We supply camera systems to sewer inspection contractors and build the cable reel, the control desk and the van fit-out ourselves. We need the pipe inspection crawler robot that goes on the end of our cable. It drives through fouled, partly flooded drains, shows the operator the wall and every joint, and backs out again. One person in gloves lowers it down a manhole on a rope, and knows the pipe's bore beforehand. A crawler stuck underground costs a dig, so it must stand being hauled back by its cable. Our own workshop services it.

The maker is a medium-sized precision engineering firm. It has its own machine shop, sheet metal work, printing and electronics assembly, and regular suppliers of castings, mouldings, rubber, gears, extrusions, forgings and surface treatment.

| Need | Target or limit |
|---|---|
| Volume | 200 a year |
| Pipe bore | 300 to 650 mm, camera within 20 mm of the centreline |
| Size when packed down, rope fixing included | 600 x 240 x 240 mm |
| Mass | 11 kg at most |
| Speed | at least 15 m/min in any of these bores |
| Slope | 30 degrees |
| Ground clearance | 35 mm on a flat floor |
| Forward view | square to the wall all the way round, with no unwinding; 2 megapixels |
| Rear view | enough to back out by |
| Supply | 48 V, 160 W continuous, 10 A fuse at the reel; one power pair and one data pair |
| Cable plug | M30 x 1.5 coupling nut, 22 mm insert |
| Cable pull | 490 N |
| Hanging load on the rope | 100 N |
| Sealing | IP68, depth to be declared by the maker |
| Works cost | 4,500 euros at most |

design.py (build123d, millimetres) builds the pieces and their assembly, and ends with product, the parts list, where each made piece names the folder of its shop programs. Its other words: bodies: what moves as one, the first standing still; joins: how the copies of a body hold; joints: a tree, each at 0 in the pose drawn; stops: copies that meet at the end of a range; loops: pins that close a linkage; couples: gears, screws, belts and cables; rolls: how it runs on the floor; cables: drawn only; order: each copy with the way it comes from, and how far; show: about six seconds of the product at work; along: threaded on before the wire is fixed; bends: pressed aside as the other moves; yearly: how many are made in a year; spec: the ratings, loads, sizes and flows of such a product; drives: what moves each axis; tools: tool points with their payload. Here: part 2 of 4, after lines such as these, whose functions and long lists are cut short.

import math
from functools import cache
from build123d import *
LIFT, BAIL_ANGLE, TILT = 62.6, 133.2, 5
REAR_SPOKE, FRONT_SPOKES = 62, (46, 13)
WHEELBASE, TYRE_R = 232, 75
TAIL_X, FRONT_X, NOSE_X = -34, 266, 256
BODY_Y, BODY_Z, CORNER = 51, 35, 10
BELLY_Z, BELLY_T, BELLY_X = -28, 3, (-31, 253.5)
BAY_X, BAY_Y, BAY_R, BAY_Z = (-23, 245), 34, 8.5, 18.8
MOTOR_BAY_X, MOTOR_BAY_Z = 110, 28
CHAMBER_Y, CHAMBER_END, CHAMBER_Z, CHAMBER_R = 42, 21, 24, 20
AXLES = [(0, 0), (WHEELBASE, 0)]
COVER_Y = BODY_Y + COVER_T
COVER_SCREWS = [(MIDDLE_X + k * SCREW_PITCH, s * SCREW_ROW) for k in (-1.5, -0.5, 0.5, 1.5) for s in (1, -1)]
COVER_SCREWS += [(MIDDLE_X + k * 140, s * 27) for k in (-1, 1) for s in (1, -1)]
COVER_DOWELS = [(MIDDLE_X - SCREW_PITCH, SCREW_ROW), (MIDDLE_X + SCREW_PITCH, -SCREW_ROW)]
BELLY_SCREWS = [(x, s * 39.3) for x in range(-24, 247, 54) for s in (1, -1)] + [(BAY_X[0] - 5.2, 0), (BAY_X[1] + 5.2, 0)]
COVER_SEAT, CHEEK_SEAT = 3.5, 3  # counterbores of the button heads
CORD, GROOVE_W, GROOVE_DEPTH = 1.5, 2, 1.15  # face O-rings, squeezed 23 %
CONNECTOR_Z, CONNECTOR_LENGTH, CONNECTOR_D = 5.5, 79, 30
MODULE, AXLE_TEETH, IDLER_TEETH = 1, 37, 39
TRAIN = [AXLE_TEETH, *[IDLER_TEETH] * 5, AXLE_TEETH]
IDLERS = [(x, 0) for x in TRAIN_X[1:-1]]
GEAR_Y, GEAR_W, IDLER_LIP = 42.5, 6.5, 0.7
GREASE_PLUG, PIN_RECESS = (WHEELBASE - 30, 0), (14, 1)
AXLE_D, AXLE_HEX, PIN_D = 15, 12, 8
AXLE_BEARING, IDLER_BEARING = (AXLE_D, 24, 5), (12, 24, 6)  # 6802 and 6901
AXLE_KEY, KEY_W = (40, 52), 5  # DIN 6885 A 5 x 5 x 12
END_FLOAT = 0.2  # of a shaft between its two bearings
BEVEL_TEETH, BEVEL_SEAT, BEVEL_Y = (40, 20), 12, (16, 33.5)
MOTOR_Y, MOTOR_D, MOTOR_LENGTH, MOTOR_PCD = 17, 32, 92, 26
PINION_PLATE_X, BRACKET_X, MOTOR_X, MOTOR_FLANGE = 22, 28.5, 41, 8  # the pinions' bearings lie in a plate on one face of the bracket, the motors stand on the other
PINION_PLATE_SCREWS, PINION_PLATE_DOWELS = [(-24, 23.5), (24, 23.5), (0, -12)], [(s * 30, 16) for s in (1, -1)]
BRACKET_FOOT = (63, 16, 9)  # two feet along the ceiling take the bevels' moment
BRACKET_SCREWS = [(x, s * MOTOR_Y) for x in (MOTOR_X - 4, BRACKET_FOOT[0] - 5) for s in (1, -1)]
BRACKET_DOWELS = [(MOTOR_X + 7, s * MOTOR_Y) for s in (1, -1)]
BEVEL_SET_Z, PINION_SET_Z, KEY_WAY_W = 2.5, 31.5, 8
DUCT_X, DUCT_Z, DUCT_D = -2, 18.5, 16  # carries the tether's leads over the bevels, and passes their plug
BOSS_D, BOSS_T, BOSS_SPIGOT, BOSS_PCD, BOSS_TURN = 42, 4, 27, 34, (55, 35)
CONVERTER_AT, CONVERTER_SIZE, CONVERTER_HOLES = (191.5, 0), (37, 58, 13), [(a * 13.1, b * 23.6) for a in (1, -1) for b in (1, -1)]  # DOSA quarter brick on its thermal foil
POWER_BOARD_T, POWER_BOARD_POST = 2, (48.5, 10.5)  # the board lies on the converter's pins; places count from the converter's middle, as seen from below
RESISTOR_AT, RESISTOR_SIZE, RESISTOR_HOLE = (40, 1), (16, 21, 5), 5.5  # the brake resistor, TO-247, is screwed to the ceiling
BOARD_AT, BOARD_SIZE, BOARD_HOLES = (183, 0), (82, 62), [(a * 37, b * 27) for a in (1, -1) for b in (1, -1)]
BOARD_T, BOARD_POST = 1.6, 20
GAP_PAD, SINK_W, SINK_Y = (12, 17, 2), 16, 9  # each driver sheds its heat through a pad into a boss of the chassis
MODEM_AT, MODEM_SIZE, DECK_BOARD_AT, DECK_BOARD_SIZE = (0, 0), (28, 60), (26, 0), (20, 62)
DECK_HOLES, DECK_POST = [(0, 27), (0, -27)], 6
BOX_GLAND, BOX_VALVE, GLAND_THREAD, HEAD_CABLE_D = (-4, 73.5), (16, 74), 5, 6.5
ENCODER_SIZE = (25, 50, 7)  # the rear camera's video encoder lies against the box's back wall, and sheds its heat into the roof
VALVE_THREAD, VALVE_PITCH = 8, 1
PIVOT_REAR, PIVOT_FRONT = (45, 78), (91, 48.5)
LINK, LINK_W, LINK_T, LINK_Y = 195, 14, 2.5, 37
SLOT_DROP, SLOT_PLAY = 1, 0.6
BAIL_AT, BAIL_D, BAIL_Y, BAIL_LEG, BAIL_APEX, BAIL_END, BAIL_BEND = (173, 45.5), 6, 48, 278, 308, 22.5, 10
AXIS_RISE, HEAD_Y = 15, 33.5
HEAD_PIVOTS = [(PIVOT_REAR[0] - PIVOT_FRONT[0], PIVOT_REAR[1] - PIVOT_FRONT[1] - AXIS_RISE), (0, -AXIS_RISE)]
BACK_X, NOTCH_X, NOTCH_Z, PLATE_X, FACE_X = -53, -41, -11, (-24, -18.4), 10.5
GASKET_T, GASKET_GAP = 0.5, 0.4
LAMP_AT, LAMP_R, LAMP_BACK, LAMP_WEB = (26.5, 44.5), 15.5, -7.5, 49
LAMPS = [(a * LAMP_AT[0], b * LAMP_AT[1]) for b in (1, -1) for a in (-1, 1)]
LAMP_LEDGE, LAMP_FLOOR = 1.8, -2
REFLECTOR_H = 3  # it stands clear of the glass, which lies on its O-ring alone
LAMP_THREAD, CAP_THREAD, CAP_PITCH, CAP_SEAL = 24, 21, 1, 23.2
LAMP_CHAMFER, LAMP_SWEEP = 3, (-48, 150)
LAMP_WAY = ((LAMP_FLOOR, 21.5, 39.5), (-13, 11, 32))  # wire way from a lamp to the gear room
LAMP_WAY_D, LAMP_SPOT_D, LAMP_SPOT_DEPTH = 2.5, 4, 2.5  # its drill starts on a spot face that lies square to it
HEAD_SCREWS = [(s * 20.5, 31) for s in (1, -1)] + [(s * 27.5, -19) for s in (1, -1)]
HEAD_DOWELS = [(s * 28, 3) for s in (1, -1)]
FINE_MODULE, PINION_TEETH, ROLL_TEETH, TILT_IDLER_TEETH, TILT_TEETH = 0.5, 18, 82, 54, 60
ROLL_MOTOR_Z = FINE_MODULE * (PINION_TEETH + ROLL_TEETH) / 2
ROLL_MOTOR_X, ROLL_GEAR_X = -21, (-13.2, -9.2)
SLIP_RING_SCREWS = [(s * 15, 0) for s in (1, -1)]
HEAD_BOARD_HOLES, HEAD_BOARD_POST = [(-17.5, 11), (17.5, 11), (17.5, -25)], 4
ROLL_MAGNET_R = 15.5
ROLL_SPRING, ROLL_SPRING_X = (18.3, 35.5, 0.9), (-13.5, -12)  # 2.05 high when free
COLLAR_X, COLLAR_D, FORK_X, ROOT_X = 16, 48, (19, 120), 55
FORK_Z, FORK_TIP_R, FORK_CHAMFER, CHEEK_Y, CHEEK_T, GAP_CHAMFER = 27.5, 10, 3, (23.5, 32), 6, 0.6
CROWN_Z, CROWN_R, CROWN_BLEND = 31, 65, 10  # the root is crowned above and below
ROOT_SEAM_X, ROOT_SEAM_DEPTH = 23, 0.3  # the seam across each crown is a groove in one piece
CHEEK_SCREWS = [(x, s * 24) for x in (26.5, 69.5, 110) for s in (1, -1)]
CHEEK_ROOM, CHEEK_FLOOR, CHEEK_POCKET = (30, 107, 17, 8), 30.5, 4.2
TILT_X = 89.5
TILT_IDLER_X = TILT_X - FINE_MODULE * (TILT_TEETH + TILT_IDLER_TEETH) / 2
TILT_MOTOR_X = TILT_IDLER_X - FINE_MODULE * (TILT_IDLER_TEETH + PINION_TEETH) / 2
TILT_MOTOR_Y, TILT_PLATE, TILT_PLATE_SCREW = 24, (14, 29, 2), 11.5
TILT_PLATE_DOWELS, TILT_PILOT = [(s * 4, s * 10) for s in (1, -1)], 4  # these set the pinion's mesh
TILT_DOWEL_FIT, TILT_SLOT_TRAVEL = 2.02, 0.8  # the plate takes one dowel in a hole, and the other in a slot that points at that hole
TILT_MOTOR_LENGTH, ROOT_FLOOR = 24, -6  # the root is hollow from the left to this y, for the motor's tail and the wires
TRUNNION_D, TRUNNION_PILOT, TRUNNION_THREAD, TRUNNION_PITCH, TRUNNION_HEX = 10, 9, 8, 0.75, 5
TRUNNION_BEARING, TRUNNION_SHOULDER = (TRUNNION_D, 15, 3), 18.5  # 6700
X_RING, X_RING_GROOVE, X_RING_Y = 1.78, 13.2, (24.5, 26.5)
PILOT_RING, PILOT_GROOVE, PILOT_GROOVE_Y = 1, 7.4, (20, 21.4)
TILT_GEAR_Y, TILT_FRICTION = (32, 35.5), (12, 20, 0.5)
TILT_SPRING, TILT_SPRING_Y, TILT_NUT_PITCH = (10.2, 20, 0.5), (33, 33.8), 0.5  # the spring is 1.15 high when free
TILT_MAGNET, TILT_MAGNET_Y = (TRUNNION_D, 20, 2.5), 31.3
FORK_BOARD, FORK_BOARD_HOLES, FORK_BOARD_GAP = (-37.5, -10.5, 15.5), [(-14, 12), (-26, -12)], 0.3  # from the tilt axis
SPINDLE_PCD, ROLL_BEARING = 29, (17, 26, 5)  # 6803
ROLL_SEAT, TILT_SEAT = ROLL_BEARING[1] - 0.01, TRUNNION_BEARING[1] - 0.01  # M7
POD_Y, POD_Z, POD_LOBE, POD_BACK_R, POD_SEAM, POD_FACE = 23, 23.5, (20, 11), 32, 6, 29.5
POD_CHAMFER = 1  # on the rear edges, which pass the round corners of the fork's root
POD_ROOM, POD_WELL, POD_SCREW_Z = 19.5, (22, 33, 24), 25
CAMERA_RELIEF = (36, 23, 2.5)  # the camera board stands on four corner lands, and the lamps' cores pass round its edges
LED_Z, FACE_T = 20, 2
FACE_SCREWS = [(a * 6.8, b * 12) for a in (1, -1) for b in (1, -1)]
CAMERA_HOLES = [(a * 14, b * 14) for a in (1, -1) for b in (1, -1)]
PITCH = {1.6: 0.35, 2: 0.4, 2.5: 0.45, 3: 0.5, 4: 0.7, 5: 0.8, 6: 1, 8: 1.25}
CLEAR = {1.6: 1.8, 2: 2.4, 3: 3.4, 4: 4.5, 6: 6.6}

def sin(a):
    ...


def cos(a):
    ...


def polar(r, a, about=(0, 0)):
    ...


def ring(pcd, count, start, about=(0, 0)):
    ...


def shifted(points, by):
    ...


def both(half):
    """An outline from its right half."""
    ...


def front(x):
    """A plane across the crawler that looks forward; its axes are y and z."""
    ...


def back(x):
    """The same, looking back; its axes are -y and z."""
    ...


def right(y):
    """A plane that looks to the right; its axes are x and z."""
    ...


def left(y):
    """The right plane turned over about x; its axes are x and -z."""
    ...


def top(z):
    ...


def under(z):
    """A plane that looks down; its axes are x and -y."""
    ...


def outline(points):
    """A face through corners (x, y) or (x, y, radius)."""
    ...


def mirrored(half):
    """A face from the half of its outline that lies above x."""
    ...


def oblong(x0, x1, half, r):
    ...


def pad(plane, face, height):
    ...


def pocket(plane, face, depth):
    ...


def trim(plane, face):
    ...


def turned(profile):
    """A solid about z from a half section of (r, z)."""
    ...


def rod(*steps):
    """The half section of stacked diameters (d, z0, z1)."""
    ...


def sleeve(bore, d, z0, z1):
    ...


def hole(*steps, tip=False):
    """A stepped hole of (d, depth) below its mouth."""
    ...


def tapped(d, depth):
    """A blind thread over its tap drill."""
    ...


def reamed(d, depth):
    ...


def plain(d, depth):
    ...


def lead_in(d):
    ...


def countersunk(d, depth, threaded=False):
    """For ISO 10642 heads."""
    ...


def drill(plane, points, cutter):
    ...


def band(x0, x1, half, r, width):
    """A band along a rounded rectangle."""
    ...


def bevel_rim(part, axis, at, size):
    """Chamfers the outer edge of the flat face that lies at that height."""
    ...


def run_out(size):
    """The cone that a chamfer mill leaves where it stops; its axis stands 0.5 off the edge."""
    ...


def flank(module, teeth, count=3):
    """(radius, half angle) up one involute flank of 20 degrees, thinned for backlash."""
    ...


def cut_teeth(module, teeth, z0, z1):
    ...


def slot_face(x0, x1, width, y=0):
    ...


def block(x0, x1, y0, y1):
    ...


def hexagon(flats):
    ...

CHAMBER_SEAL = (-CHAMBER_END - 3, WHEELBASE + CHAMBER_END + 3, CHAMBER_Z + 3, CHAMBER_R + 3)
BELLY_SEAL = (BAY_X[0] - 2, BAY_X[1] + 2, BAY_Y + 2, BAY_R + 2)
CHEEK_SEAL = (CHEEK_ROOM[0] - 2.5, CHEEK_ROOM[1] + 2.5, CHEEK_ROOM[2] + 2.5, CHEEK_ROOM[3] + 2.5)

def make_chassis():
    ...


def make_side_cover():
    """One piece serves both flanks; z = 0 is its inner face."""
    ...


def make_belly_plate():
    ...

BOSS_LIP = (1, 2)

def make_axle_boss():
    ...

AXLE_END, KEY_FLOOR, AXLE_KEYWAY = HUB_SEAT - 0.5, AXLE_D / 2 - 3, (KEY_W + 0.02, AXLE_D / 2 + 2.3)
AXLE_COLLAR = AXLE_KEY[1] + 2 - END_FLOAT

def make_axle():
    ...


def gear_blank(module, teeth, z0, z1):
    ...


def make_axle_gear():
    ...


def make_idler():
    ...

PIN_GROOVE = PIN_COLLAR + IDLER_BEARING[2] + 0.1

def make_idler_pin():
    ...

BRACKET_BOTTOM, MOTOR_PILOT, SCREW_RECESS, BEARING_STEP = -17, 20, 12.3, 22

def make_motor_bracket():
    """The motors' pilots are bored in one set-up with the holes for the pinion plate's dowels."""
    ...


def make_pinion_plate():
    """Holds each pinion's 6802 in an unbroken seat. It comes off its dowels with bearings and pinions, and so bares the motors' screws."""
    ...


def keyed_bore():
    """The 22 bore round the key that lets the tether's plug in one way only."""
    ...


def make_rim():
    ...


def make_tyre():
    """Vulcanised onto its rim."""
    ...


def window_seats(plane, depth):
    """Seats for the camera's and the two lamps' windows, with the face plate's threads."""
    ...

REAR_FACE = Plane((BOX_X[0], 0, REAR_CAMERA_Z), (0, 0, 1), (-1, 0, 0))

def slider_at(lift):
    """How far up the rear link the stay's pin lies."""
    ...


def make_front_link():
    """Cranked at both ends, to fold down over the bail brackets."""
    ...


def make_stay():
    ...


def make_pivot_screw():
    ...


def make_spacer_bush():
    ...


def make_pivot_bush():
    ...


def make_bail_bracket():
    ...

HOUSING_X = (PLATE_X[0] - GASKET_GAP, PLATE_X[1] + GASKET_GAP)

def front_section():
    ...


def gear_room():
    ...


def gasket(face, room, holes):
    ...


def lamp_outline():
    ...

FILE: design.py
def lamp_chamfer():
    """The chamfer behind the upper left pod, with the cutter's run-out at both ends."""
    r, c = LAMP_R + 0.5, LAMP_CHAMFER + 0.5
    with BuildPart() as p:
        revolve(Plane.XZ.rotated((0, 0, LAMP_SWEEP[0])) * outline([(r, c), (r - c, 0), (r + c, 0)]), Axis.Z, LAMP_SWEEP[1] - LAMP_SWEEP[0])
        add([Pos(*polar(r, a)) * Rot(0, 0, a + way) * turned([(0, 0), (c, 0), (0, c)]) for a, way in zip(LAMP_SWEEP, (90, -90))])
    return p.part


def make_lamp_housing():
    x = HOUSING_X[1]
    corner = front(LAMP_BACK).location * Pos(*LAMP_AT) * lamp_chamfer()
    upper = [corner, corner.mirror(Plane.XZ)]
    with BuildPart() as p:
        pad(front(LAMP_BACK), lamp_outline(), FACE_X - LAMP_BACK)
        bevel_rim(p, Axis.X, FACE_X, 0.6)
        add([*upper, *[c.mirror(Plane.XY) for c in upper]], mode=Mode.SUBTRACT)
        pad(front(x), front_section(), LAMP_BACK - x)
        # gear room, 6803 seat, lip, seat of the 20 x 30 x 5 shaft seal
        pocket(back(x), gear_room(), 11)
        drill(back(x), [(0, 0)], hole((ROLL_SEAT, 4 - x), (23, 5.5 - x)))
        drill(front(FACE_X), [(0, 0)], plain(30, 5))
        drill(front(FACE_X), LAMPS, hole((LAMP_THREAD, 7), (LAMP_THREAD - CAP_PITCH, FACE_X - LAMP_LEDGE), (18.5, FACE_X - LAMP_FLOOR)))
        for start, end in lamp_ways():
            drill(Plane(start, z_dir=start - end), [(0, 0)], hole((LAMP_SPOT_D, 2 * LAMP_SPOT_DEPTH), (LAMP_WAY_D, (end - start).length)))
        drill(back(x), HEAD_SCREWS, tapped(3, 7.8))
        drill(back(x), HEAD_DOWELS, reamed(3.03, 5.5))
        for side, s in ((right, 1), (left, -1)):
            drill(side(HEAD_Y), [(HEAD_PIVOTS[1][0], s * HEAD_PIVOTS[1][1])], tapped(4, 8.2))
    return p.part


def lamp_ways():
    """Each wire way, from as far above the lamp's floor as its spot face lies below it, into the gear room."""
    ways = [[Vector(x, math.copysign(y, a), math.copysign(z, b)) for x, y, z in LAMP_WAY] for a, b in LAMPS]
    return [(a + (a - b).normalized() * LAMP_SPOT_DEPTH, b) for a, b in ways]


# M21 x 1; the roll motor's tail lies in it, with 1 all round for its flat lead
MOTOR_CAP = [(9, -5.2), (9.9, -5.2), (10.5, -4.6), (10.5, -1.5), (9.8, -1.5), (9.8, 0), (12, 0), (12, 16.5), (10.5, 18), (0, 18), (0, 15.5), (9, 15.5)]


def make_motor_cap():
    with BuildPart() as p:
        add(turned(MOTOR_CAP))
    return p.part


# M24 x 1; its foot presses the glass on its O-ring
BEZEL_T, BEZEL_NOTCHES = 2.7, ring(25.4, 6, 15)
BEZEL = [(8.5, -5.5), (11.4, -5.5), (12, -4.9), (12, -1.5), (11.3, -1.5), (11.3, 0), (14.6, 0), (14.6, BEZEL_T - 0.7), (13.9, BEZEL_T), (12.6, BEZEL_T), (8.5, -1.4)]


def make_lamp_bezel():
    with BuildPart() as p:
        add(turned(BEZEL))
        drill(top(BEZEL_T), BEZEL_NOTCHES, plain(2, 1.6))  # for the pin spanner
    return p.part


# seat of the slip ring's drive sleeve, 6802 journal, M17 x 1 (its root of 15.8 stands clear of that journal), gear and 6803 journal, seal track, flange, pilot
SPINDLE_FLANGE, SPINDLE_THREAD, SPINDLE_PITCH, ROTOR_SLEEVE = 11, 17, 1, (7.6, 10, 8)
GAS_WAY = (2.5, 6, 9.5)  # width, radius and length of a notch that lets the head's charge past the sleeve, to fork and pod
SPINDLE = [(5, -23), (7.2, -23), (7.5, -22.7), (7.5, END_FLOAT - 18), (7.8, END_FLOAT - 18), (SPINDLE_THREAD / 2, END_FLOAT - 17.3), (SPINDLE_THREAD / 2, -13.8), (7.8, -13.8), (7.8, -12.3),
           (8.2, -12.3), (8.5, -12), (8.5, 4), (9.6, 4), (10, 4.7), (10, SPINDLE_FLANGE), (17.7, SPINDLE_FLANGE), (18.5, SPINDLE_FLANGE + 0.8), (18.5, COLLAR_X),
           (6.98, COLLAR_X), (6.98, 19.6), (6.6, 20), (4, 20), (4, -13), (5, -13)]
SPINDLE_SCREWS = ring(SPINDLE_PCD, 4, 45)


def make_spindle():
    width, r, length = GAS_WAY
    with BuildPart() as p:
        add(turned(SPINDLE))
        pocket(under(SPINDLE[0][1]), slot_face(0, r, width), length)
        drill(under(SPINDLE_FLANGE), SPINDLE_SCREWS, countersunk(3, COLLAR_X - SPINDLE_FLANGE))
    return p.part


ROLL_GEAR = [(8.52, ROLL_SPRING_X[1]), (18, ROLL_SPRING_X[1]), (18, ROLL_GEAR_X[0]), *gear_blank(FINE_MODULE, ROLL_TEETH, *ROLL_GEAR_X), (11.5, ROLL_GEAR_X[1]), (11.5, -2), (9.7, -2), (9.7, -1), (8.52, -1)]


def make_roll_gear():
    with BuildPart() as p:
        add(turned(ROLL_GEAR))
        cut_teeth(FINE_MODULE, ROLL_TEETH, *ROLL_GEAR_X)
    return p.part


# M17 x 1, which passes the 6802's journal with 0.5 all round; it sets the roll clutch, and carries the home magnet, so that a slip does not move home
NUT_X, NUT_FACE = (-17.3, ROLL_SPRING_X[0]), -16
SPINDLE_NUT = [(SPINDLE_THREAD / 2, NUT_X[0]), (10.5, NUT_X[0]), (10.5, NUT_FACE), (18, NUT_FACE), (18, NUT_X[1]), (SPINDLE_THREAD / 2, NUT_X[1])]


def make_spindle_nut():
    with BuildPart() as p:
        add(turned(SPINDLE_NUT))
        drill(under(NUT_FACE), [(0, ROLL_MAGNET_R)], plain(3.1, 2))
        drill(under(NUT_FACE), ring(28, 2, 0), plain(3, NUT_X[1] - NUT_FACE))  # for the pin spanner
    return p.part


PINION_HUB, PINION_LENGTH = 3.5, 8
PINION = [(1.51, 0), (3.7, 0), (3.7, PINION_HUB), *gear_blank(FINE_MODULE, PINION_TEETH, PINION_HUB, PINION_LENGTH), (1.51, PINION_LENGTH)]


def make_pinion():
    with BuildPart() as p:
        add(turned(PINION))
        cut_teeth(FINE_MODULE, PINION_TEETH, PINION_HUB, PINION_LENGTH)
        drill(left(4), [(0, -PINION_HUB / 2)], plain(2, 4))  # set screw on the shaft's flat
    return p.part


# ---------------------------------------------------------------- fork and pod
def cheek_outline():
    (x0, x1), c = FORK_X, FORK_CHAMFER
    return outline([(x0, c - FORK_Z), (x0 + c, -FORK_Z), (x1, -FORK_Z, FORK_TIP_R), (x1, FORK_Z, FORK_TIP_R), (x0 + c, FORK_Z), (x0, FORK_Z - c)])


CROWN_Y = math.sqrt(CROWN_R ** 2 - (CROWN_R - CROWN_Z + FORK_Z) ** 2)  # where a crown meets the flat
GAP_R, GAP_EDGE_X, GAP_EDGE_Y = 4.2, ROOT_X + 7, CHEEK_Y[0] - 0.5  # the chamfers along the gap stop short of the crowns


def root_section():
    with BuildSketch() as s:
        with Locations((0, CROWN_Z - CROWN_R)):
            Circle(CROWN_R)
        with Locations((0, CROWN_R - CROWN_Z)):
            Circle(CROWN_R, mode=Mode.INTERSECT)
        Rectangle(2 * CHEEK_Y[1], 2 * CROWN_Z + 2, mode=Mode.INTERSECT)
        Rectangle(2 * CHEEK_Y[1], 2 * FORK_Z)
        fillet([v for v in s.vertices() if abs(abs(v.X) - CROWN_Y) < 0.01], CROWN_BLEND)
    return s.sketch.face()


def root_seam():
    """A V groove along the upper crown, which runs out in the flats."""
    d, half = ROOT_SEAM_DEPTH, math.degrees(math.asin(CROWN_Y / CROWN_R))
    with BuildPart() as p:
        revolve(Plane.XZ.rotated((0, 0, 90 - half)) * outline([(CROWN_R - d, 0), (CROWN_R + d, -2 * d), (CROWN_R + d, 2 * d)]), Axis.Z, 2 * half)
    return Pos(0, CROWN_Z - CROWN_R) * p.part


def make_fork():
    (x0, x1), (inner, outer), reach = FORK_X, CHEEK_Y, GAP_CHAMFER + 0.5
    with BuildPart() as p:
        pad(front(x0), root_section(), ROOT_X + GAP_R - x0)
        chamfer([e for e in p.edges().group_by(Axis.X)[0] if abs(e.center().Z) > 1], FORK_CHAMFER)
        pad(right(-outer), cheek_outline(), 2 * outer)
        pocket(top(CROWN_Z), mirrored([(ROOT_X, inner, GAP_R), (x1 - 1.5, inner), (x1 + 1, inner + 2.5)]), 2 * CROWN_Z)
        for side, s in ((top(FORK_Z), 1), (under(-FORK_Z), -1)):
            pocket(front(x1), outline(both([(GAP_EDGE_Y, s * (FORK_Z - reach)), (GAP_EDGE_Y + reach, s * FORK_Z)])), x1 - GAP_EDGE_X)
            drill(side, [(GAP_EDGE_X, a * GAP_EDGE_Y) for a in (1, -1)], run_out(GAP_CHAMFER))
            drill(front(ROOT_SEAM_X), [(0, 0)], Rot(0, 0, 90 - 90 * s) * root_seam())
        add(back(x0).location * turned([(0, 0), (COLLAR_D / 2, 0), (COLLAR_D / 2, 0.5), (COLLAR_D / 2 - 2.5, x0 - COLLAR_X), (0, x0 - COLLAR_X)]))
        # O-ring, the spindle's pilot and the wire way
        drill(back(COLLAR_X), [(0, 0)], hole((18, GROOVE_DEPTH), (14, 5), (10, TILT_MOTOR_X - COLLAR_X)))
        drill(back(COLLAR_X), SPINDLE_SCREWS, tapped(3, 6))
        drill(right(outer), [(TILT_MOTOR_X, 0)], plain(16, 2 * outer))
        for side in (right, left):
            pocket(side(outer), oblong(*CHEEK_ROOM), outer - CHEEK_FLOOR)
            # seat of bearing and washer, the X-ring's groove, and a wall that keeps grit off the ring
            drill(side(CHEEK_FLOOR), [(TILT_X, 0)], hole((TILT_SEAT, CHEEK_FLOOR - X_RING_Y[1]), (X_RING_GROOVE, CHEEK_FLOOR - X_RING_Y[0]), (TRUNNION_D + 0.3, 8)))
            drill(side(outer), CHEEK_SCREWS, tapped(3, 5.8))
        pocket(left(outer), oblong(CHEEK_ROOM[0], ROOT_X - 3, *CHEEK_ROOM[2:]), outer - ROOT_FLOOR)
        w, h, _ = TILT_PLATE
        pocket(right(CHEEK_FLOOR), oblong(TILT_MOTOR_X - w / 2 - 2, TILT_MOTOR_X + w / 2 + 2, h / 2 + 0.2, 3.2), CHEEK_FLOOR - TILT_MOTOR_Y)
        drill(right(TILT_MOTOR_Y), [(TILT_MOTOR_X, s * TILT_PLATE_SCREW) for s in (1, -1)], tapped(2, 5.2))
        drill(right(TILT_MOTOR_Y), shifted(TILT_PLATE_DOWELS, (TILT_MOTOR_X, 0)), reamed(2, 4))
        drill(right(CHEEK_FLOOR), [(TILT_IDLER_X, 0)], reamed(3.98, 5))
        drill(left(CHEEK_FLOOR), shifted(FORK_BOARD_HOLES, (TILT_X, 0)), tapped(2, 4.8))
    return p.part


def make_cheek_cover():
    """Crowned toward its edges; z = 0 is its inner face."""
    x0, x1 = FORK_X
    with BuildPart() as p:
        pad(top(0), cheek_outline(), CHEEK_T)
        trim(right(0), outline([(x0, 0), (x1, 0), (x1, 0.5), (x1 - 5.5, CHEEK_T), (x0 + 5.5, CHEEK_T), (x0, 0.5)]))
        trim(front(0), outline(both([(FORK_Z, 0), (FORK_Z, CHEEK_T - 2.5), (20, CHEEK_T, 15)])))
        pocket(under(0), oblong(*CHEEK_ROOM), CHEEK_POCKET)
        pocket(under(0), band(*CHEEK_SEAL, GROOVE_W), GROOVE_DEPTH)
        drill(top(CHEEK_T), CHEEK_SCREWS, hole((6.2, CHEEK_SEAT), (CLEAR[3], CHEEK_T)))
    return p.part


TILT_PLATE_HOLES = [([(0, 0)], TILT_PILOT), ([(0, s * 4.5) for s in (1, -1)], CLEAR[1.6]), ([(0, s * TILT_PLATE_SCREW) for s in (1, -1)], CLEAR[2]), (TILT_PLATE_DOWELS[:1], TILT_DOWEL_FIT)]
TILT_SLOT_ENDS = [polar(s * TILT_SLOT_TRAVEL / 2, math.degrees(math.atan2(*TILT_PLATE_DOWELS[0][::-1])), TILT_PLATE_DOWELS[1]) for s in (1, -1)]


def dowel_slot():
    with BuildSketch() as s:
        SlotCenterPoint(TILT_PLATE_DOWELS[1], TILT_SLOT_ENDS[0], TILT_DOWEL_FIT)
    return s.sketch.face()


def make_tilt_motor_plate():
    w, h, t = TILT_PLATE
    with BuildPart() as p:
        pad(top(0), oblong(-w / 2, w / 2, h / 2, 3.5), t)
        for points, d in TILT_PLATE_HOLES:
            drill(top(t), points, plain(d, t))
        pocket(top(t), dowel_slot(), t)
    return p.part


TILT_GEAR = [(5.02, TILT_GEAR_Y[0]), *gear_blank(FINE_MODULE, TILT_TEETH, *TILT_GEAR_Y), (10.2, TILT_GEAR_Y[1]), (10.2, TILT_SPRING_Y[0]), (5.02, TILT_SPRING_Y[0])]
TILT_IDLER = [(2.02, CHEEK_FLOOR + 0.1), (4, CHEEK_FLOOR + 0.1), (4, TILT_GEAR_Y[0]), *gear_blank(FINE_MODULE, TILT_IDLER_TEETH, *TILT_GEAR_Y), (4, TILT_GEAR_Y[1]), (4, 36.1), (2.02, 36.1)]


def make_tilt_gear():
    """The clutch's spring lies in its recess."""
    with BuildPart() as p:
        add(turned(TILT_GEAR))
        cut_teeth(FINE_MODULE, TILT_TEETH, *TILT_GEAR_Y)
    return p.part


def make_tilt_idler():
    with BuildPart() as p:
        add(turned(TILT_IDLER))
        cut_teeth(FINE_MODULE, TILT_IDLER_TEETH, *TILT_GEAR_Y)
    return p.part


TRUNNION_END, TRUNNION_CONE, TRUNNION_COLLAR = 12, (POD_Y, POD_Y + 1.2), CHEEK_FLOOR + END_FLOAT / 2
DRIVE_BORE, WIRE_BORE, WIRE_HEX, WIRE_END = TRUNNION_HEX - 0.1, 5.2, 9, TILT_MAGNET_Y + TILT_MAGNET[2]
TILT_FLANGE, TILT_NUT = (CHEEK_FLOOR + 0.3, TILT_GEAR_Y[0] - TILT_FRICTION[2]), (TILT_SPRING_Y[1], TILT_SPRING_Y[1] + 2)


def trunnion_shank(bore, stock):
    """M8 x 0.75, shoulder, pilot with the O-ring's groove, a cone that opens the X-ring, the journal, and a collar behind the bearing's inner ring; stock is what turning leaves for the grinder."""
    pilot, r, (y0, y1), (g0, g1) = TRUNNION_PILOT / 2 - 0.01, TRUNNION_D / 2, TRUNNION_CONE, PILOT_GROOVE_Y
    return [(bore / 2, TRUNNION_END), (3.5, TRUNNION_END), (4, TRUNNION_END + 0.5), (4, TRUNNION_SHOULDER - 1.2), (3.5, TRUNNION_SHOULDER - 1.2), (3.5, TRUNNION_SHOULDER),
            (pilot, TRUNNION_SHOULDER), (pilot, g0), (PILOT_GROOVE / 2, g0), (PILOT_GROOVE / 2, g1), (pilot, g1), (pilot, y0), (r + stock, y1 + stock * (y1 - y0) / (r - pilot)),
            (r + stock, TRUNNION_COLLAR), (5.6, TRUNNION_COLLAR)]


def drive_trunnion_profile(stock=0):
    return [*trunnion_shank(DRIVE_BORE, stock), (5.6, TILT_FLANGE[0]), (10, TILT_FLANGE[0]), (10, TILT_FLANGE[1]), (5.95, TILT_FLANGE[1]), (5.95, TILT_GEAR_Y[0] - 0.2), (5, TILT_GEAR_Y[0] - 0.2),
            (5, TILT_NUT[1] - 0.3), (4.7, TILT_NUT[1]), (DRIVE_BORE / 2, TILT_NUT[1])]


def wire_trunnion_profile(stock=0):
    return [*trunnion_shank(WIRE_BORE, stock), (5.6, TILT_MAGNET_Y), (4.97, TILT_MAGNET_Y), (4.97, WIRE_END), (WIRE_BORE / 2 + 1, WIRE_END), (WIRE_BORE / 2, WIRE_END - 1)]


def make_drive_trunnion():
    """With the clutch's flange, and M10 x 0.5 for the nut that sets its spring. A hexagon key tightens it to 3 N m, four times what the clutch passes."""
    with BuildPart() as p:
        add(turned(drive_trunnion_profile()))
        pocket(top(TILT_NUT[1]), hexagon(TRUNNION_HEX), TILT_NUT[1] - TRUNNION_END)
    return p.part


def make_wire_trunnion():
    """Its round bore passes the pod's three plugs in turn, and turns freely about their leads while a box spanner tightens it to 2 N m. The hexagon's corners then centre the ring magnet."""
    with BuildPart() as p:
        add(turned(wire_trunnion_profile()))
        pocket(top(WIRE_END), (block(-WIRE_HEX, WIRE_HEX, -WIRE_HEX, WIRE_HEX) - hexagon(WIRE_HEX)).face(), WIRE_END - TILT_MAGNET_Y)
    return p.part


# Its rim bears on the bearing's outer ring only
WASHER_Y = (X_RING_Y[1], CHEEK_FLOOR - TRUNNION_BEARING[2])
SEAL_WASHER = [(5.1, WASHER_Y[0]), (7.47, WASHER_Y[0]), (7.47, WASHER_Y[1]), (6.6, WASHER_Y[1]), (6.6, WASHER_Y[1] - 0.2), (5.1, WASHER_Y[1] - 0.2)]


def make_seal_washer():
    """Closes an X-ring's groove."""
    with BuildPart() as p:
        add(turned(SEAL_WASHER))
    return p.part


def pod_section():
    z, r = POD_LOBE
    with BuildSketch() as s:
        RectangleRounded(2 * POD_Y, 2 * POD_Z, 3)
        with Locations((0, z), (0, -z)):
            Circle(r)
        fillet([v for v in s.vertices() if abs(abs(v.Y) - POD_Z) < 0.01 and abs(v.X) < r + 1], 7)
    return s.sketch.face()


POD_SCREWS = [(0, s * POD_SCREW_Z) for s in (1, -1)]
SPIGOT_X = POD_SEAM + 1.5


def pod_room(play=0):
    return oblong(play - POD_ROOM, POD_ROOM - play, POD_ROOM - play, 4.2)


def make_pod_front():
    """The pod's origin lies on the tilt axis."""
    with BuildPart() as p:
        pad(front(POD_SEAM), pod_section(), POD_FACE - POD_SEAM)
        bevel_rim(p, Axis.X, POD_FACE, 1)
        pocket(back(POD_SEAM), pod_room(), POD_FACE - POD_SEAM - 8)
        window_seats(front(POD_FACE), 8.5)
        drill(back(POD_SEAM), POD_SCREWS, tapped(3, 6))
    return p.part


def make_pod_back():
    x, (width, length, depth), (span, across, relief) = POD_SEAM - GASKET_GAP, POD_WELL, CAMERA_RELIEF
    with BuildPart() as p:
        pad(front(-POD_BACK_R), pod_section(), POD_BACK_R + x)
        trim(right(0), Face(Wire.make_circle(POD_BACK_R)))
        pad(front(x), pod_room(0.05), SPIGOT_X - x)
        pocket(front(SPIGOT_X), Rot(0, 0, 90) * slot_face(-length / 2, length / 2, width), depth)
        for a in (0, 90):
            pocket(front(SPIGOT_X), Rot(0, 0, a) * oblong(-span / 2, span / 2, across / 2, 3.2), relief)
        drill(front(SPIGOT_X), CAMERA_HOLES, tapped(2, 5.2))
        drill(back(-POD_BACK_R), POD_SCREWS, hole((6, POD_BACK_R - 5), (CLEAR[3], 40)))
        for side in (right, left):
            drill(side(POD_Y), [(0, 0)], hole((TRUNNION_PILOT, POD_Y - TRUNNION_SHOULDER), (TRUNNION_THREAD, POD_Y)))
            drill(side(POD_Y), [(0, 0)], lead_in(TRUNNION_PILOT))
            drill(side(POD_Y), [(0, 0)], turned([(POD_BACK_R - POD_CHAMFER - 0.5, 0.5), (POD_BACK_R + 0.5, 0.5), (POD_BACK_R + 0.5, -POD_CHAMFER - 0.5)]))
    return p.part


def make_pod_gasket():
    return gasket(pod_section(), pod_room(), [(POD_SCREWS, CLEAR[3])])


def make_face_plate():
    """Holds three windows; the same piece serves the rear camera."""
    with BuildPart() as p:
        with BuildSketch() as s:
            Circle(15.5)
            SlotCenterToCenter(2 * LED_Z, 17, rotation=90)
            fillet([v for v in s.vertices() if abs(abs(v.X) - 8.5) < 0.01 and abs(v.Y) < 15], 14)
        extrude(amount=FACE_T)
        bevel_rim(p, Axis.Z, FACE_T, 0.6)
        for points, d in (([(0, 0)], 15), ([(0, LED_Z), (0, -LED_Z)], 8)):
            drill(top(FACE_T), points, turned([(0, 0), (d / 2 + 0.8, 0), (d / 2, -0.8), (d / 2, -FACE_T), (0, -FACE_T)]))
        drill(top(FACE_T), FACE_SCREWS, countersunk(2, FACE_T))
    return p.part


# ---------------------------------------------------------------- circuit boards
DRIVE_SOCKETS = {"supply": (35, 4), "right motor": (3, 19.5), "left motor": (3, -19.5), "box": (-35, 0)}
DECK_SOCKETS = {"drive board": (4, 0), "head power": (-6, -15), "head data": (-6, -3.5), "modem": (-6, 8), "rear lamps": (-6, 17.5)}
HEAD_SOCKETS = {"power": (17.6, -1), "data": (11.6, -1), "slip ring": (-11.8, 0), "roll motor": (-17.3, 1), "home": (-4, -21), "lamps": [(11, 10.9), (-11, 10.9), (11, -14.5), (-11, -21)]}
FORK_SOCKETS = {"power": (-34, 10), "data": (-34, 0), "motor": (-34, -8.3), "pod lamps": (-21, 6.4), "pod power": (-21, 0), "pod data": (-21, -7.2)}
POWER_SOCKETS = {"tether": (38.5, -8), "supply": (38.5, 6.5), "resistor": (47.8, -0.5)}
# DOSA pins and their diameters: +in, on/off, -in, -out, -sense, trim, +sense, +out
CONVERTER_PINS = [*[((7.62 * k, -25.4), 1) for k in (1, 0, -1)], *[((3.81 * k, 25.4), 1.5 if abs(k) == 2 else 1) for k in range(-2, 3)]]

# its tongue passes between the drive board's posts and the front axles
POWER_EDGE = [(-18.5, 28), (-15.5, 31), (21, 31), (21, 23.5), (22, 22.5), (32.5, 22.5), (32.5, 16), (33.5, 15), (52.5, 15)]
POWER_BOARD = [*POWER_EDGE, *[(x, -y) for x, y in reversed(POWER_EDGE)]]


def make_power_board():
    """Carries the converter, with fuse, reverse guard, surge clamp and bulk capacitors on its 48 V side and the brake chopper on its 24 V side."""
    with BuildPart() as p:
        pad(top(0), outline(POWER_BOARD), POWER_BOARD_T)
        drill(top(POWER_BOARD_T), [*CONVERTER_HOLES, POWER_BOARD_POST], plain(3.2, POWER_BOARD_T))
        for at, d in CONVERTER_PINS:
            drill(top(POWER_BOARD_T), [at], plain(d + 0.3, POWER_BOARD_T))
    return p.part


def make_drive_board():
    """Fuses, 12, 5 and 3.3 V rails, controller, inertial and pressure sensors, two three-phase drivers, three lamp drivers, line driver."""
    w, h = BOARD_SIZE
    with BuildPart() as p:
        pad(top(0), block(-w / 2, w / 2, -h / 2, h / 2), BOARD_T)
        drill(top(BOARD_T), BOARD_HOLES, plain(3.2, BOARD_T))
    return p.part


def make_deck_board():
    """Where the head cable, the modem and the rear lamps plug in."""
    w, h = DECK_BOARD_SIZE
    with BuildPart() as p:
        pad(top(0), block(-w / 2, w / 2, -h / 2, h / 2), BOARD_T)
        drill(top(BOARD_T), DECK_HOLES, plain(3.2, BOARD_T))
    return p.part


def make_fork_board():
    """Where the slip ring, the tilt motor and the pod plug in; it reads the tilt angle."""
    x0, x1, half = FORK_BOARD
    with BuildPart() as p:
        pad(top(0), block(x0, x1, -half, half), BOARD_T)
        drill(top(BOARD_T), FORK_BOARD_HOLES, plain(2.2, BOARD_T))
    return p.part


# seen from behind; the notch passes the head cable, the round hole the slip ring
HEAD_BOARD = [(-21, -26), (-18.5, -28.5), (-14.5, -28.5), (-14.5, -25.5), (-13.5, -24.5), (1, -24.5), (1, -19), (2, -18), (21, -18), (21, 14.5), (-21, 14.5)]
HEAD_BOARD_SCREWS, HEAD_BOARD_BORE = [(-y, z) for y, z in HEAD_BOARD_HOLES], 16.5


def make_head_board():
    """12 and 3.3 V rails, controller, pressure and temperature sensor, line driver, two motor bridges, pod lamp driver."""
    with BuildPart() as p:
        pad(top(0), outline(HEAD_BOARD), BOARD_T)
        drill(top(BOARD_T), HEAD_BOARD_SCREWS, plain(2.2, BOARD_T))
        drill(top(BOARD_T), [(0, 0)], plain(HEAD_BOARD_BORE, BOARD_T))
    return p.part


# ---------------------------------------------------------------- bought parts
def socket(d, z):
    pocket(top(z), hexagon(0.66 * d), 0.35 * d)


def cap_screw(d, length):
    head = {3: 5.5, 4: 7}[d] / 2
    with BuildPart() as p:
        add(turned([(0, -length), (d / 2, -length), (d / 2, 0), (head, 0), (head, 0.9 * d), (0.9 * head, d), (0, d)]))
        socket(d * 1.2, d)
    return p.part


def button_screw(length):
    with BuildPart() as p:
        add(turned([(0, -length), (1.5, -length), (1.5, 0), (2.85, 0), (2.85, 0.25), (2.3, 1.2, 1.5), (1.2, 1.65), (0, 1.65)]))
        socket(3, 1.65)
    return p.part


def sunk_screw(d, length):
    with BuildPart() as p:
        add(turned([(0, -length), (d / 2, -length), (d / 2, -0.62 * d), (1.12 * d, 0), (0, 0)]))
        socket(d, 0)
    return p.part


def pan_screw(d, length):
    head = {1.6: 1.6, 2: 2, 3: 2.8}[d]
    return turned([(0, -length), (d / 2, -length), (d / 2, 0), (head, 0), (head, 0.35 * d), (0.6 * head, 0.8 * d), (0, 0.8 * d)])


def hexed(profile, flats, *spans):
    """A turned part with spanner flats."""
    with BuildPart() as p:
        add(turned(profile))
        for z0, z1 in spans:
            pocket(top(z1), (block(-flats, flats, -flats, flats) - hexagon(flats)).face(), z1 - z0)
    return p.part


def washer(bore, d, t):
    return turned(sleeve(bore, d, 0, t))


def disc(d, t):
    return turned(rod((d, 0, t)))


def inner_ring(bore, d, width):
    return washer(bore, bore + 0.32 * (d - bore), width)


def outer_ring(bore, d, width):
    return washer(bore + 0.32 * (d - bore) + 0.5, d, width)


def o_ring(bore, cord):
    with BuildPart() as p:
        Torus((bore + cord) / 2, cord / 2)
    return p.part


def laid_ring(line):
    """An O-ring as it lies in its groove."""
    with BuildPart() as p:
        with BuildSketch(right(0)):
            with Locations((line[0], 0)):
                Circle(CORD / 2)
        sweep(path=oblong(*line).outer_wire())
    return p.part


def ring_name(line):
    x0, x1, half, r = line
    return f"O-ring NBR 70, {round((2 * (x1 - x0) + 4 * half - (8 - 2 * math.pi) * r) / math.pi - CORD)} x {CORD}"


def lip_seal(bore, d, width):
    r = bore / 2
    return turned([(r + 0.8, 0), (d / 2, 0), (d / 2, width), (r, width), (r, width - 0.8), (r + 0.8, width - 1.6), (r + 0.8, 2.2), (r, 1.4)])


def x_ring(pcd, cord):
    """Four lips, at their free section about the middle of the groove."""
    a, b, waist = cord / 2, 0.25 * cord, 0.37 * cord
    quarter = [(waist, 0), (a, b), (a, a - 0.1), (a - 0.1, a), (b, a)]
    return turned([(pcd / 2 + r * cos(turn) - z * sin(turn), r * sin(turn) + z * cos(turn)) for turn in (0, 90, 180, 270) for r, z in quarter])


def e_clip():
    with BuildPart() as p:
        add(washer(8, 16, 1))
        pocket(top(1), block(0, 9, -3.25, 3.25), 1)
    return p.part


def disc_spring(bore, d, t, outer, inner):
    """As it sits, with its outer rim on the height outer and its inner rim on the height inner."""
    t = math.copysign(t, inner - outer)
    return turned([(d / 2, outer), (d / 2, outer + t), (bore / 2, inner), (bore / 2, inner - t)])


def parallel_key(span, size, floor):
    with BuildPart() as p:
        pad(Plane((0, -floor, 0), (0, 0, 1), (0, -1, 0)), slot_face(*span, size), size)
    return p.part


def standoff(length):
    return hexed([(0, -5), (1.5, -5), (1.5, 0), (3.2, 0), (3.2, length), (1.5, length), (1.5, length - 5.5), (0, length - 5.5)], 5.5, (0, length))


def bevel_teeth(teeth, mate):
    """Straight teeth that run to the apex at the origin."""
    cone = math.degrees(math.atan2(teeth, mate))
    virtual, slant, far = teeth / cos(cone), MODULE * math.hypot(teeth, mate) / 2, 0.7 * MODULE * mate
    side = []
    for r, half in flank(MODULE, virtual, 4):
        up = r - MODULE * virtual / 2
        side.append((far * (slant * sin(cone) + up * cos(cone)) / (slant * cos(cone) - up * sin(cone)), half / cos(cone) - 3 / teeth))
    corners = [polar(r, 360 * k / teeth + s * h) for k in range(teeth) for s in (-1, 1) for r, h in side[::-s]]
    return Solid.make_loft([Wire.make_polygon([(x * f, y * f, far * f) for x, y in corners]) for f in (0.3, 1)], ruled=True)


def d_bore(d, flat, z0, z1):
    with BuildPart() as p:
        add(turned(rod((d, z0, z1))))
        pocket(top(z1), block(-d, d, -d, -flat), z1 - z0)
    return p.part


def bevel_wheel():
    z0, z1 = (y - MOTOR_Y for y in BEVEL_Y)
    with BuildPart() as p:
        add(turned([(0, 8.8), (13.9, 8.8), (15.4, 5.85), (21, 8), (18.5, 13), (0, 13)]))
        add(bevel_teeth(*BEVEL_TEETH), mode=Mode.INTERSECT)
        add(turned(rod((20, z0, 12), (26, 12, z1))))
        add(d_bore(BEVEL_SEAT, 5, z0, z1), mode=Mode.SUBTRACT)
        drill(right(10), [(0, BEVEL_SET_Z)], plain(4, 6))
    return p.part


def bevel_pinion():
    with BuildPart() as p:
        add(turned([(0, 15.2), (6.2, 15.2), (8.6, 14), (11.5, 19.25), (8, 21), (0, 21)]))
        add(bevel_teeth(*BEVEL_TEETH[::-1]), mode=Mode.INTERSECT)
        add(turned(rod((17.5, 20.9, PINION_PLATE_X), (AXLE_D, PINION_PLATE_X, 36))))  # the shoulder on its 6802 sets the mesh
        add(d_bore(8, 3, 18.7, 36), mode=Mode.SUBTRACT)
        drill(right(8), [(0, PINION_SET_Z)], plain(4, 6))
    return p.part


def gearmotor(body, length, pilot, shaft, holes, screw):
    """Its face lies at z = 0 and the case below it."""
    with BuildPart() as p:
        pad(top(-length), body, length)
        add(disc(*pilot))
        drill(top(pilot[1]), [(0, 0)], plain(shaft + 0.06, pilot[1] + 5))
        drill(top(0), holes, plain(*screw))
    return p.part


def motor_shaft(d, flat, start, length):
    with BuildPart() as p:
        add(turned(rod((d, -5, length))))
        pocket(top(length), block(-d, d, -d, -flat), length - start)
    return p.part


def round_face(d):
    return Face(Wire.make_circle(d / 2))


def threads(points, d, z0, z1, male=False, pitch=None):
    return [{"male": male, "d": d, "pitch": pitch or PITCH[d], "from": [*q, z0], "to": [*q, z1]} for q in points]


def converter():
    w, h, t = CONVERTER_SIZE
    with BuildPart() as p:
        pad(top(0), oblong(-w / 2, w / 2, h / 2, 2), t)
        drill(top(t), CONVERTER_HOLES, plain(CLEAR[3], t))
        add([Pos(*at, t) * disc(d, POWER_BOARD_T + 1) for at, d in CONVERTER_PINS])
    return p.part


def brake_resistor():
    """Its screw hole lies at the origin, and its two legs point along -y."""
    w, h, t = RESISTOR_SIZE
    with BuildPart() as p:
        pad(top(0), block(-w / 2, w / 2, RESISTOR_HOLE - h, RESISTOR_HOLE), t)
        drill(top(t), [(0, 0)], plain(3.6, t))
        for s in (1, -1):
            pad(top(2.1), block(s * 5 - 0.4, s * 5 + 0.4, RESISTOR_HOLE - h - 3, RESISTOR_HOLE - h), 0.8)
    return p.part


def modem():
    w, h = MODEM_SIZE
    with BuildPart() as p:
        pad(top(0), oblong(-w / 2, w / 2, h / 2, 2), BOARD_T)
        pad(top(BOARD_T), block(-11, 11, -21, 21), 8)
        drill(top(BOARD_T), DECK_HOLES, plain(3.2, BOARD_T))
    return p.part


def video_encoder():
    w, h, t = ENCODER_SIZE
    with BuildPart() as p:
        pad(top(0), oblong(-w / 2, w / 2, h / 2, 2), t)
    return p.part


def slip_ring_stator():
    with BuildPart() as p:
        pad(top(0), slot_face(-17.5, 17.5, 10), 1.5)
        add(disc(15.5, 17))
        drill(under(0), [(0, 0)], plain(8.06, 4))
        drill(top(1.5), SLIP_RING_SCREWS, plain(2.2, 1.5))
    return p.part


def camera_module():
    with BuildPart() as p:
        pad(top(0), oblong(-16, 16, 16, 1.5), BOARD_T)
        pad(top(BOARD_T), block(-8, 8, -8, 8), 7)
        add(turned([(0, 8), (6, 8), (6, 13), (6.8, 13), (6.8, 19), (5, 19), (3, 17.5), (0, 18.2)]))
        drill(top(BOARD_T), CAMERA_HOLES, plain(2.2, BOARD_T))
    return p.part


def lamp_led():
    with BuildPart() as p:
        add(turned([(0, 0), (9, 0), (9, 1.6), (2.6, 1.6), (2.6, 2.6), (1.3, 4), (0, 4.3)]))
        pocket(top(1.6), block(3.6, 10, -2.5, 2.5), 1.6)
    return p.part


def small_led():
    """Its cores come up through the notch on its -y side, to the pads on either side of it."""
    with BuildPart() as p:
        add(turned([(0, 0), (4, 0), (4, 1.6), (1.7, 1.6), (1.7, 2.6), (0.9, 3.4), (0, 3.6)]))
        pocket(top(1.6), block(-1.3, 1.3, -5, -1.8), 1.6)
    return p.part


def reflector():
    return turned([(3, 0), (3.8, 0), (9.1, REFLECTOR_H - 1), (9.1, REFLECTOR_H), (8.3, REFLECTOR_H)])


def hall_switch():
    with BuildPart() as p:
        pad(top(0), block(-2, 2, -1.5, 1.5), 1.5)
    return p.part


def cable_gland():
    return hexed([(HEAD_CABLE_D / 2, -GLAND_THREAD), (6, -GLAND_THREAD), (6, 0), (8, 0), (8, 3), (6, 3), (6, 7), (7.2, 7), (8, 7.8), (8, 13), (7, 13.8), (7, 19, 2.5), (HEAD_CABLE_D / 2, 19)], 14, (0, 3), (7, 13.8))


def filling_valve():
    r = VALVE_THREAD / 2
    return hexed([(0, -6), (r, -6), (r, 0), (6.9, 0), (6.9, 4), (r, 4), (r, 6), (5.5, 6), (5.5, 15, 1.5), (0, 15)], 12, (0, 4))


def gap_pad():
    w, h, t = GAP_PAD
    with BuildPart() as p:
        pad(top(0), block(-w / 2, w / 2, -h / 2, h / 2), t)
    return p.part


def thumb_screw():
    with BuildPart() as p:
        add(turned([(0, -10), (2, -10), (2, 0), (4, 0), (4, 6, 1.2), (7.6, 6), (8, 6.4), (8, 9.1), (7.6, 9.5), (0, 9.5)]))
        drill(top(9.5), ring(16.2, 36, 0), plain(0.7, 3.5))
    return p.part


def connector_insert():
    """The shell's key indexes it, and stands 3.5 ahead of its pins."""
    with BuildPart() as p:
        pad(top(0), offset(keyed_bore(), -0.03, mode=Mode.PRIVATE).face(), 4)
        add(turned(rod((17.94, -6, 4))))
        add([Pos(*q, 4) * disc(1.6, 7) for q in [(0, 0), *ring(12, 6, 0)]])
    return p.part


# ---------------------------------------------------------------- where everything stands
def mesh(angle, teeth, mate, toward):
    """The turn of a gear that meshes with one at this angle."""
    return toward + 180 + (180 - (angle - toward) * teeth) / mate


def spun(x, y, z=0, angle=0):
    return Pos(x, y, z) * Rot(0, 0, angle)


def on(frame, plane, points, piece, angle=0):
    return [frame * plane.location * spun(*q, 0, angle) * piece for q in points]


def spot(frame, *xyz):
    return [round(v, 3) for v in (frame * Pos(*xyz)).position]


FLIP = Rot(180, 0, 0)
CHASSIS = Pos(0, 0, TYRE_R)
SIDES = [CHASSIS * right(0).location, CHASSIS * left(0).location]
TRAIN_TURNS = [[REAR_SPOKE % 60 + a] for a in (0, 180)]
for turns in TRAIN_TURNS:
    for this, mate in zip(TRAIN, TRAIN[1:]):
        turns.append(mesh(turns[-1], this, mate, 0))
FRONT_TURNS = [min(((a, a + 60 * k) for m in range(6) for k in range(6) for a in [turns[-1] + 360 / AXLE_TEETH * m]), key=lambda t: abs((t[1] - want + 36) % 72 - 36))
               for turns, want in zip(TRAIN_TURNS, FRONT_SPOKES)]
AXLE_AT = [s * q for s, turns, (turn, _) in zip(SIDES, TRAIN_TURNS, FRONT_TURNS) for q in (spun(0, 0, 0, turns[0]), spun(WHEELBASE, 0, 0, turn))]
RIM_AT = [s * q for s, (_, turn) in zip(SIDES, FRONT_TURNS) for q in (spun(0, 0, 0, REAR_SPOKE), spun(WHEELBASE, 0, 0, turn))]
BOSS_AT = [s * spun(*q, COVER_Y, a) for s in SIDES for q, a in zip(AXLES, BOSS_TURN)]
PIN_AT = [s * Pos(*q, CHAMBER_Y) for s in SIDES for q in IDLERS]
IDLER_AT = [s * spun(*q, GEAR_Y, a) for s, turns in zip(SIDES, TRAIN_TURNS) for q, a in zip(IDLERS, turns[1:])]
AXLE_BEARING_AT = [q * Pos(0, 0, y) for q in AXLE_AT for y in (AXLE_KEY[0] - AXLE_BEARING[2], AXLE_COLLAR + END_FLOAT)]
BEVEL_AT = [q * Pos(0, 0, MOTOR_Y) for q in AXLE_AT[::2]]
PINION_AT = [s * Plane((0, 0, MOTOR_Y), (0, 0, 1), (1, 0, 0)).location * Rot(0, 0, a + 180 / BEVEL_TEETH[1] - 2 * TRAIN_TURNS[0][0]) for s, a in zip(SIDES, (180, 0))]

LIFTED = Rot(0, -LIFT, 0)
REAR_LINKS = CHASSIS * Pos(PIVOT_REAR[0], 0, PIVOT_REAR[1]) * LIFTED
FRONT_LINKS = CHASSIS * Pos(PIVOT_FRONT[0], 0, PIVOT_FRONT[1]) * LIFTED
SLIDER = REAR_LINKS * Pos(slider_at(LIFT), 0, -SLOT_DROP)
STAY_WAY = SLIDER.position - FRONT_LINKS.position
STAYS = Pos(FRONT_LINKS.position) * Rot(0, -math.degrees(math.atan2(STAY_WAY.Z, STAY_WAY.X)), 0)
BAIL = CHASSIS * Pos(BAIL_AT[0], 0, BAIL_AT[1]) * Rot(0, -BAIL_ANGLE, 0)
HEAD = Pos((FRONT_LINKS * Pos(LINK, 0, 0)).position) * Pos(0, 0, AXIS_RISE)
AHEAD = HEAD * front(0).location
CHEEKS = [HEAD * right(0).location, HEAD * left(0).location]
POD = HEAD * Pos(TILT_X, 0, 0) * Rot(0, -TILT, 0)
FACES = [POD * front(POD_FACE).location, CHASSIS * REAR_FACE.location]
LAMP_PLACES = [AHEAD * spun(y, z, 0, math.degrees(math.atan2(-math.copysign(1.1, z), -math.copysign(1, y)))) for y, z in LAMPS]
TILT_IDLER_TURN = mesh(TILT, TILT_TEETH, TILT_IDLER_TEETH, 180)
PINION_PLACES = [AHEAD * spun(0, ROLL_MOTOR_Z, ROLL_GEAR_X[0] - 0.3 - PINION_HUB, mesh(0, ROLL_TEETH, PINION_TEETH, 90)),
                 CHEEKS[0] * spun(TILT_MOTOR_X, 0, TILT_GEAR_Y[1] - PINION_LENGTH, mesh(TILT_IDLER_TURN, TILT_IDLER_TEETH, PINION_TEETH, 180))]
ROLL_MOTOR = AHEAD * Pos(0, ROLL_MOTOR_Z, ROLL_MOTOR_X)
TILT_MOTOR = CHEEKS[0] * Pos(TILT_MOTOR_X, 0, TILT_MOTOR_Y)
DRIVE_BOARD = CHASSIS * under(BAY_Z - BOARD_POST).location * Pos(*BOARD_AT)
CEILING = CHASSIS * under(BAY_Z).location * Pos(*CONVERTER_AT)
POWER_BOARD_AT = CEILING * Pos(0, 0, CONVERTER_SIZE[2])
DECK_BOARD = CHASSIS * Pos(*DECK_BOARD_AT, BODY_Z + DECK_POST)
FORK_BOARD_AT = CHEEKS[1] * Pos(TILT_X, 0, CHEEK_FLOOR + FORK_BOARD_GAP)
TRUNNIONS = [POD * right(0).location, POD * left(0).location]
HEAD_BOARD_AT = HEAD * back(PLATE_X[0] - HEAD_BOARD_POST).location
TAIL = CHASSIS * back(TAIL_X).location * spun(0, CONNECTOR_Z, 0, -35)
N20_HOLES = TILT_PLATE_HOLES[1][0]


def pair(frame, x, y, piece, angle=0):
    """A piece on the right and on the left, its z pointing outward."""
    return [frame * side(y).location * spun(x, 0, 0, angle) * piece for side in (right, left)]


def shaft_at(pinion, motor):
    """A motor's shaft, turned with its pinion."""
    return Pos(motor.position - pinion.position) * pinion * Rot(0, 0, 180)


if __name__ == "__main__":
    side_cover, axle, axle_gear, idler, idler_pin = make_side_cover(), make_axle(), make_axle_gear(), make_idler(), make_idler_pin()
    boss, rim, tyre, bail_bracket, front_link, stay = make_axle_boss(), make_rim(), make_tyre(), make_bail_bracket(), make_front_link(), make_stay()
    pivot_screw, pivot_bush, spacer_bush, bezel, pinion = make_pivot_screw(), make_pivot_bush(), make_spacer_bush(), make_lamp_bezel(), make_pinion()
    cheek_cover, face_plate = make_cheek_cover(), make_face_plate()
    button, cap_3x8, pan_2x6, set_4x4, gland, knob = button_screw(8), cap_screw(3, 8), pan_screw(2, 6), turned(rod((4, -4, 0))), cable_gland(), thumb_screw()
    crown, bevel, chamber_ring, cheek_ring, clip, led = bevel_wheel(), bevel_pinion(), laid_ring(CHAMBER_SEAL), laid_ring(CHEEK_SEAL), e_clip(), lamp_led()
    drive_motor = gearmotor(round_face(MOTOR_D), MOTOR_LENGTH, (MOTOR_PILOT - 0.04, 2), 8, ring(MOTOR_PCD, 4, 45), (3, 6))
    wheel_bolt = hexed([(0, -16), (3, -16), (3, 0), (5.75, 0), (5.75, 3.4), (4.8, 4), (0, 4)], 10, (0, 4))
    lock_nut = hexed([(2.5, 0), (4, 0), (4.62, 0.5), (4.62, 4.2), (4, 4.7), (3.75, 4.7), (3.75, 5.6), (3.2, 6.2), (2.5, 6.2)], 8, (0, 4.7))
    sunk = GROOVE_DEPTH / 2
    assembly = Compound(children=[
        CHASSIS * make_chassis(),  # Chassis-1
        *[s * Pos(0, 0, BODY_Y) * side_cover for s in SIDES],  # Side cover
        *[s * Pos(0, 0, BODY_Y + sunk) * chamber_ring for s in SIDES],  # Cover ring
        *[s * Pos(*q, COVER_Y - COVER_SEAT) * button for s in SIDES for q in COVER_SCREWS],  # Cover screw
        *[s * Pos(*q, BODY_Y - 4.5) * disc(3, 8) for s in SIDES for q in COVER_DOWELS],  # Cover dowel
        *[s * Pos(*GREASE_PLUG, COVER_Y) * sunk_screw(4, 6) for s in SIDES],  # Grease plug
        CHASSIS * Pos(0, 0, BELLY_Z - BELLY_T) * make_belly_plate(),  # Belly plate-1
        CHASSIS * Pos(0, 0, BELLY_Z - sunk) * laid_ring(BELLY_SEAL),  # Belly ring-1
        *on(CHASSIS, under(BELLY_Z - BELLY_T), BELLY_SCREWS, button),  # Belly screw
        *[q * boss for q in BOSS_AT],  # Axle boss
        *[q * Pos(0, 0, -0.4) * o_ring(BOSS_SPIGOT, 1) for q in BOSS_AT],  # Boss ring
        *[q * Pos(*h, BOSS_T) * cap_3x8 for q in BOSS_AT for h in ring(BOSS_PCD, 4, 0)],  # Boss screw
        *[q * Pos(0, 0, BOSS_LIP[1]) * lip_seal(AXLE_D, 24, 7) for q in BOSS_AT],  # Axle seal
        *[q * outer_ring(*AXLE_BEARING) for q in AXLE_BEARING_AT],  # Axle bearing outer
        *[q * inner_ring(*AXLE_BEARING) for q in AXLE_BEARING_AT],  # Axle bearing inner
        *[q * axle for q in AXLE_AT],  # Axle
        *[q * parallel_key(AXLE_KEY, KEY_W, KEY_FLOOR) for q in AXLE_AT],  # Axle key
        *[q * axle_gear for q in AXLE_AT],  # Axle gear
        *[q * idler_pin for q in PIN_AT],  # Idler pin
        *[q * Pos(0, 0, PIN_GROOVE + 0.05) * clip for q in PIN_AT],  # Idler clip
        *[q * Pos(0, 0, IDLER_LIP) * inner_ring(*IDLER_BEARING) for q in IDLER_AT],  # Idler bearing inner
        *[q * Pos(0, 0, IDLER_LIP) * outer_ring(*IDLER_BEARING) for q in IDLER_AT],  # Idler bearing outer
        *[q * idler for q in IDLER_AT],  # Idler
        *[q * crown for q in BEVEL_AT],  # Bevel wheel
        *[q * bevel for q in PINION_AT],  # Bevel pinion
        *[q * right(9).location * Pos(0, BEVEL_SET_Z) * set_4x4 for q in BEVEL_AT],  # Bevel set screw
        *[q * right(7).location * Pos(0, PINION_SET_Z) * set_4x4 for q in PINION_AT],  # Bevel set screw
        *[q * Pos(0, 0, PINION_PLATE_X) * outer_ring(*AXLE_BEARING) for q in PINION_AT],  # Pinion bearing outer
        *[q * Pos(0, 0, PINION_PLATE_X) * inner_ring(*AXLE_BEARING) for q in PINION_AT],  # Pinion bearing inner
        CHASSIS * make_motor_bracket(),  # Motor bracket-1
        CHASSIS * make_pinion_plate(),  # Pinion plate-1
        *on(CHASSIS, back(PINION_PLATE_X), PINION_PLATE_SCREWS, cap_screw(4, 14)),  # Pinion plate screw
        *on(CHASSIS, back(BRACKET_X + 6), PINION_PLATE_DOWELS, disc(3, 10)),  # Pinion plate dowel
        *on(CHASSIS, top(BODY_Z), BRACKET_SCREWS, cap_screw(4, 16)),  # Bracket screw
        *on(CHASSIS, top(MOTOR_BAY_Z - BRACKET_FOOT[2] + 1), BRACKET_DOWELS, disc(4, 20)),  # Bracket dowel
        *on(CHASSIS, front(DUCT_X), [(0, DUCT_Z)], washer(DUCT_D - 2, DUCT_D - 0.04, MOTOR_X - DUCT_X)),  # Wire duct
        *on(CHASSIS, back(MOTOR_X), [(MOTOR_Y, 0), (-MOTOR_Y, 0)], drive_motor),  # Drive motor
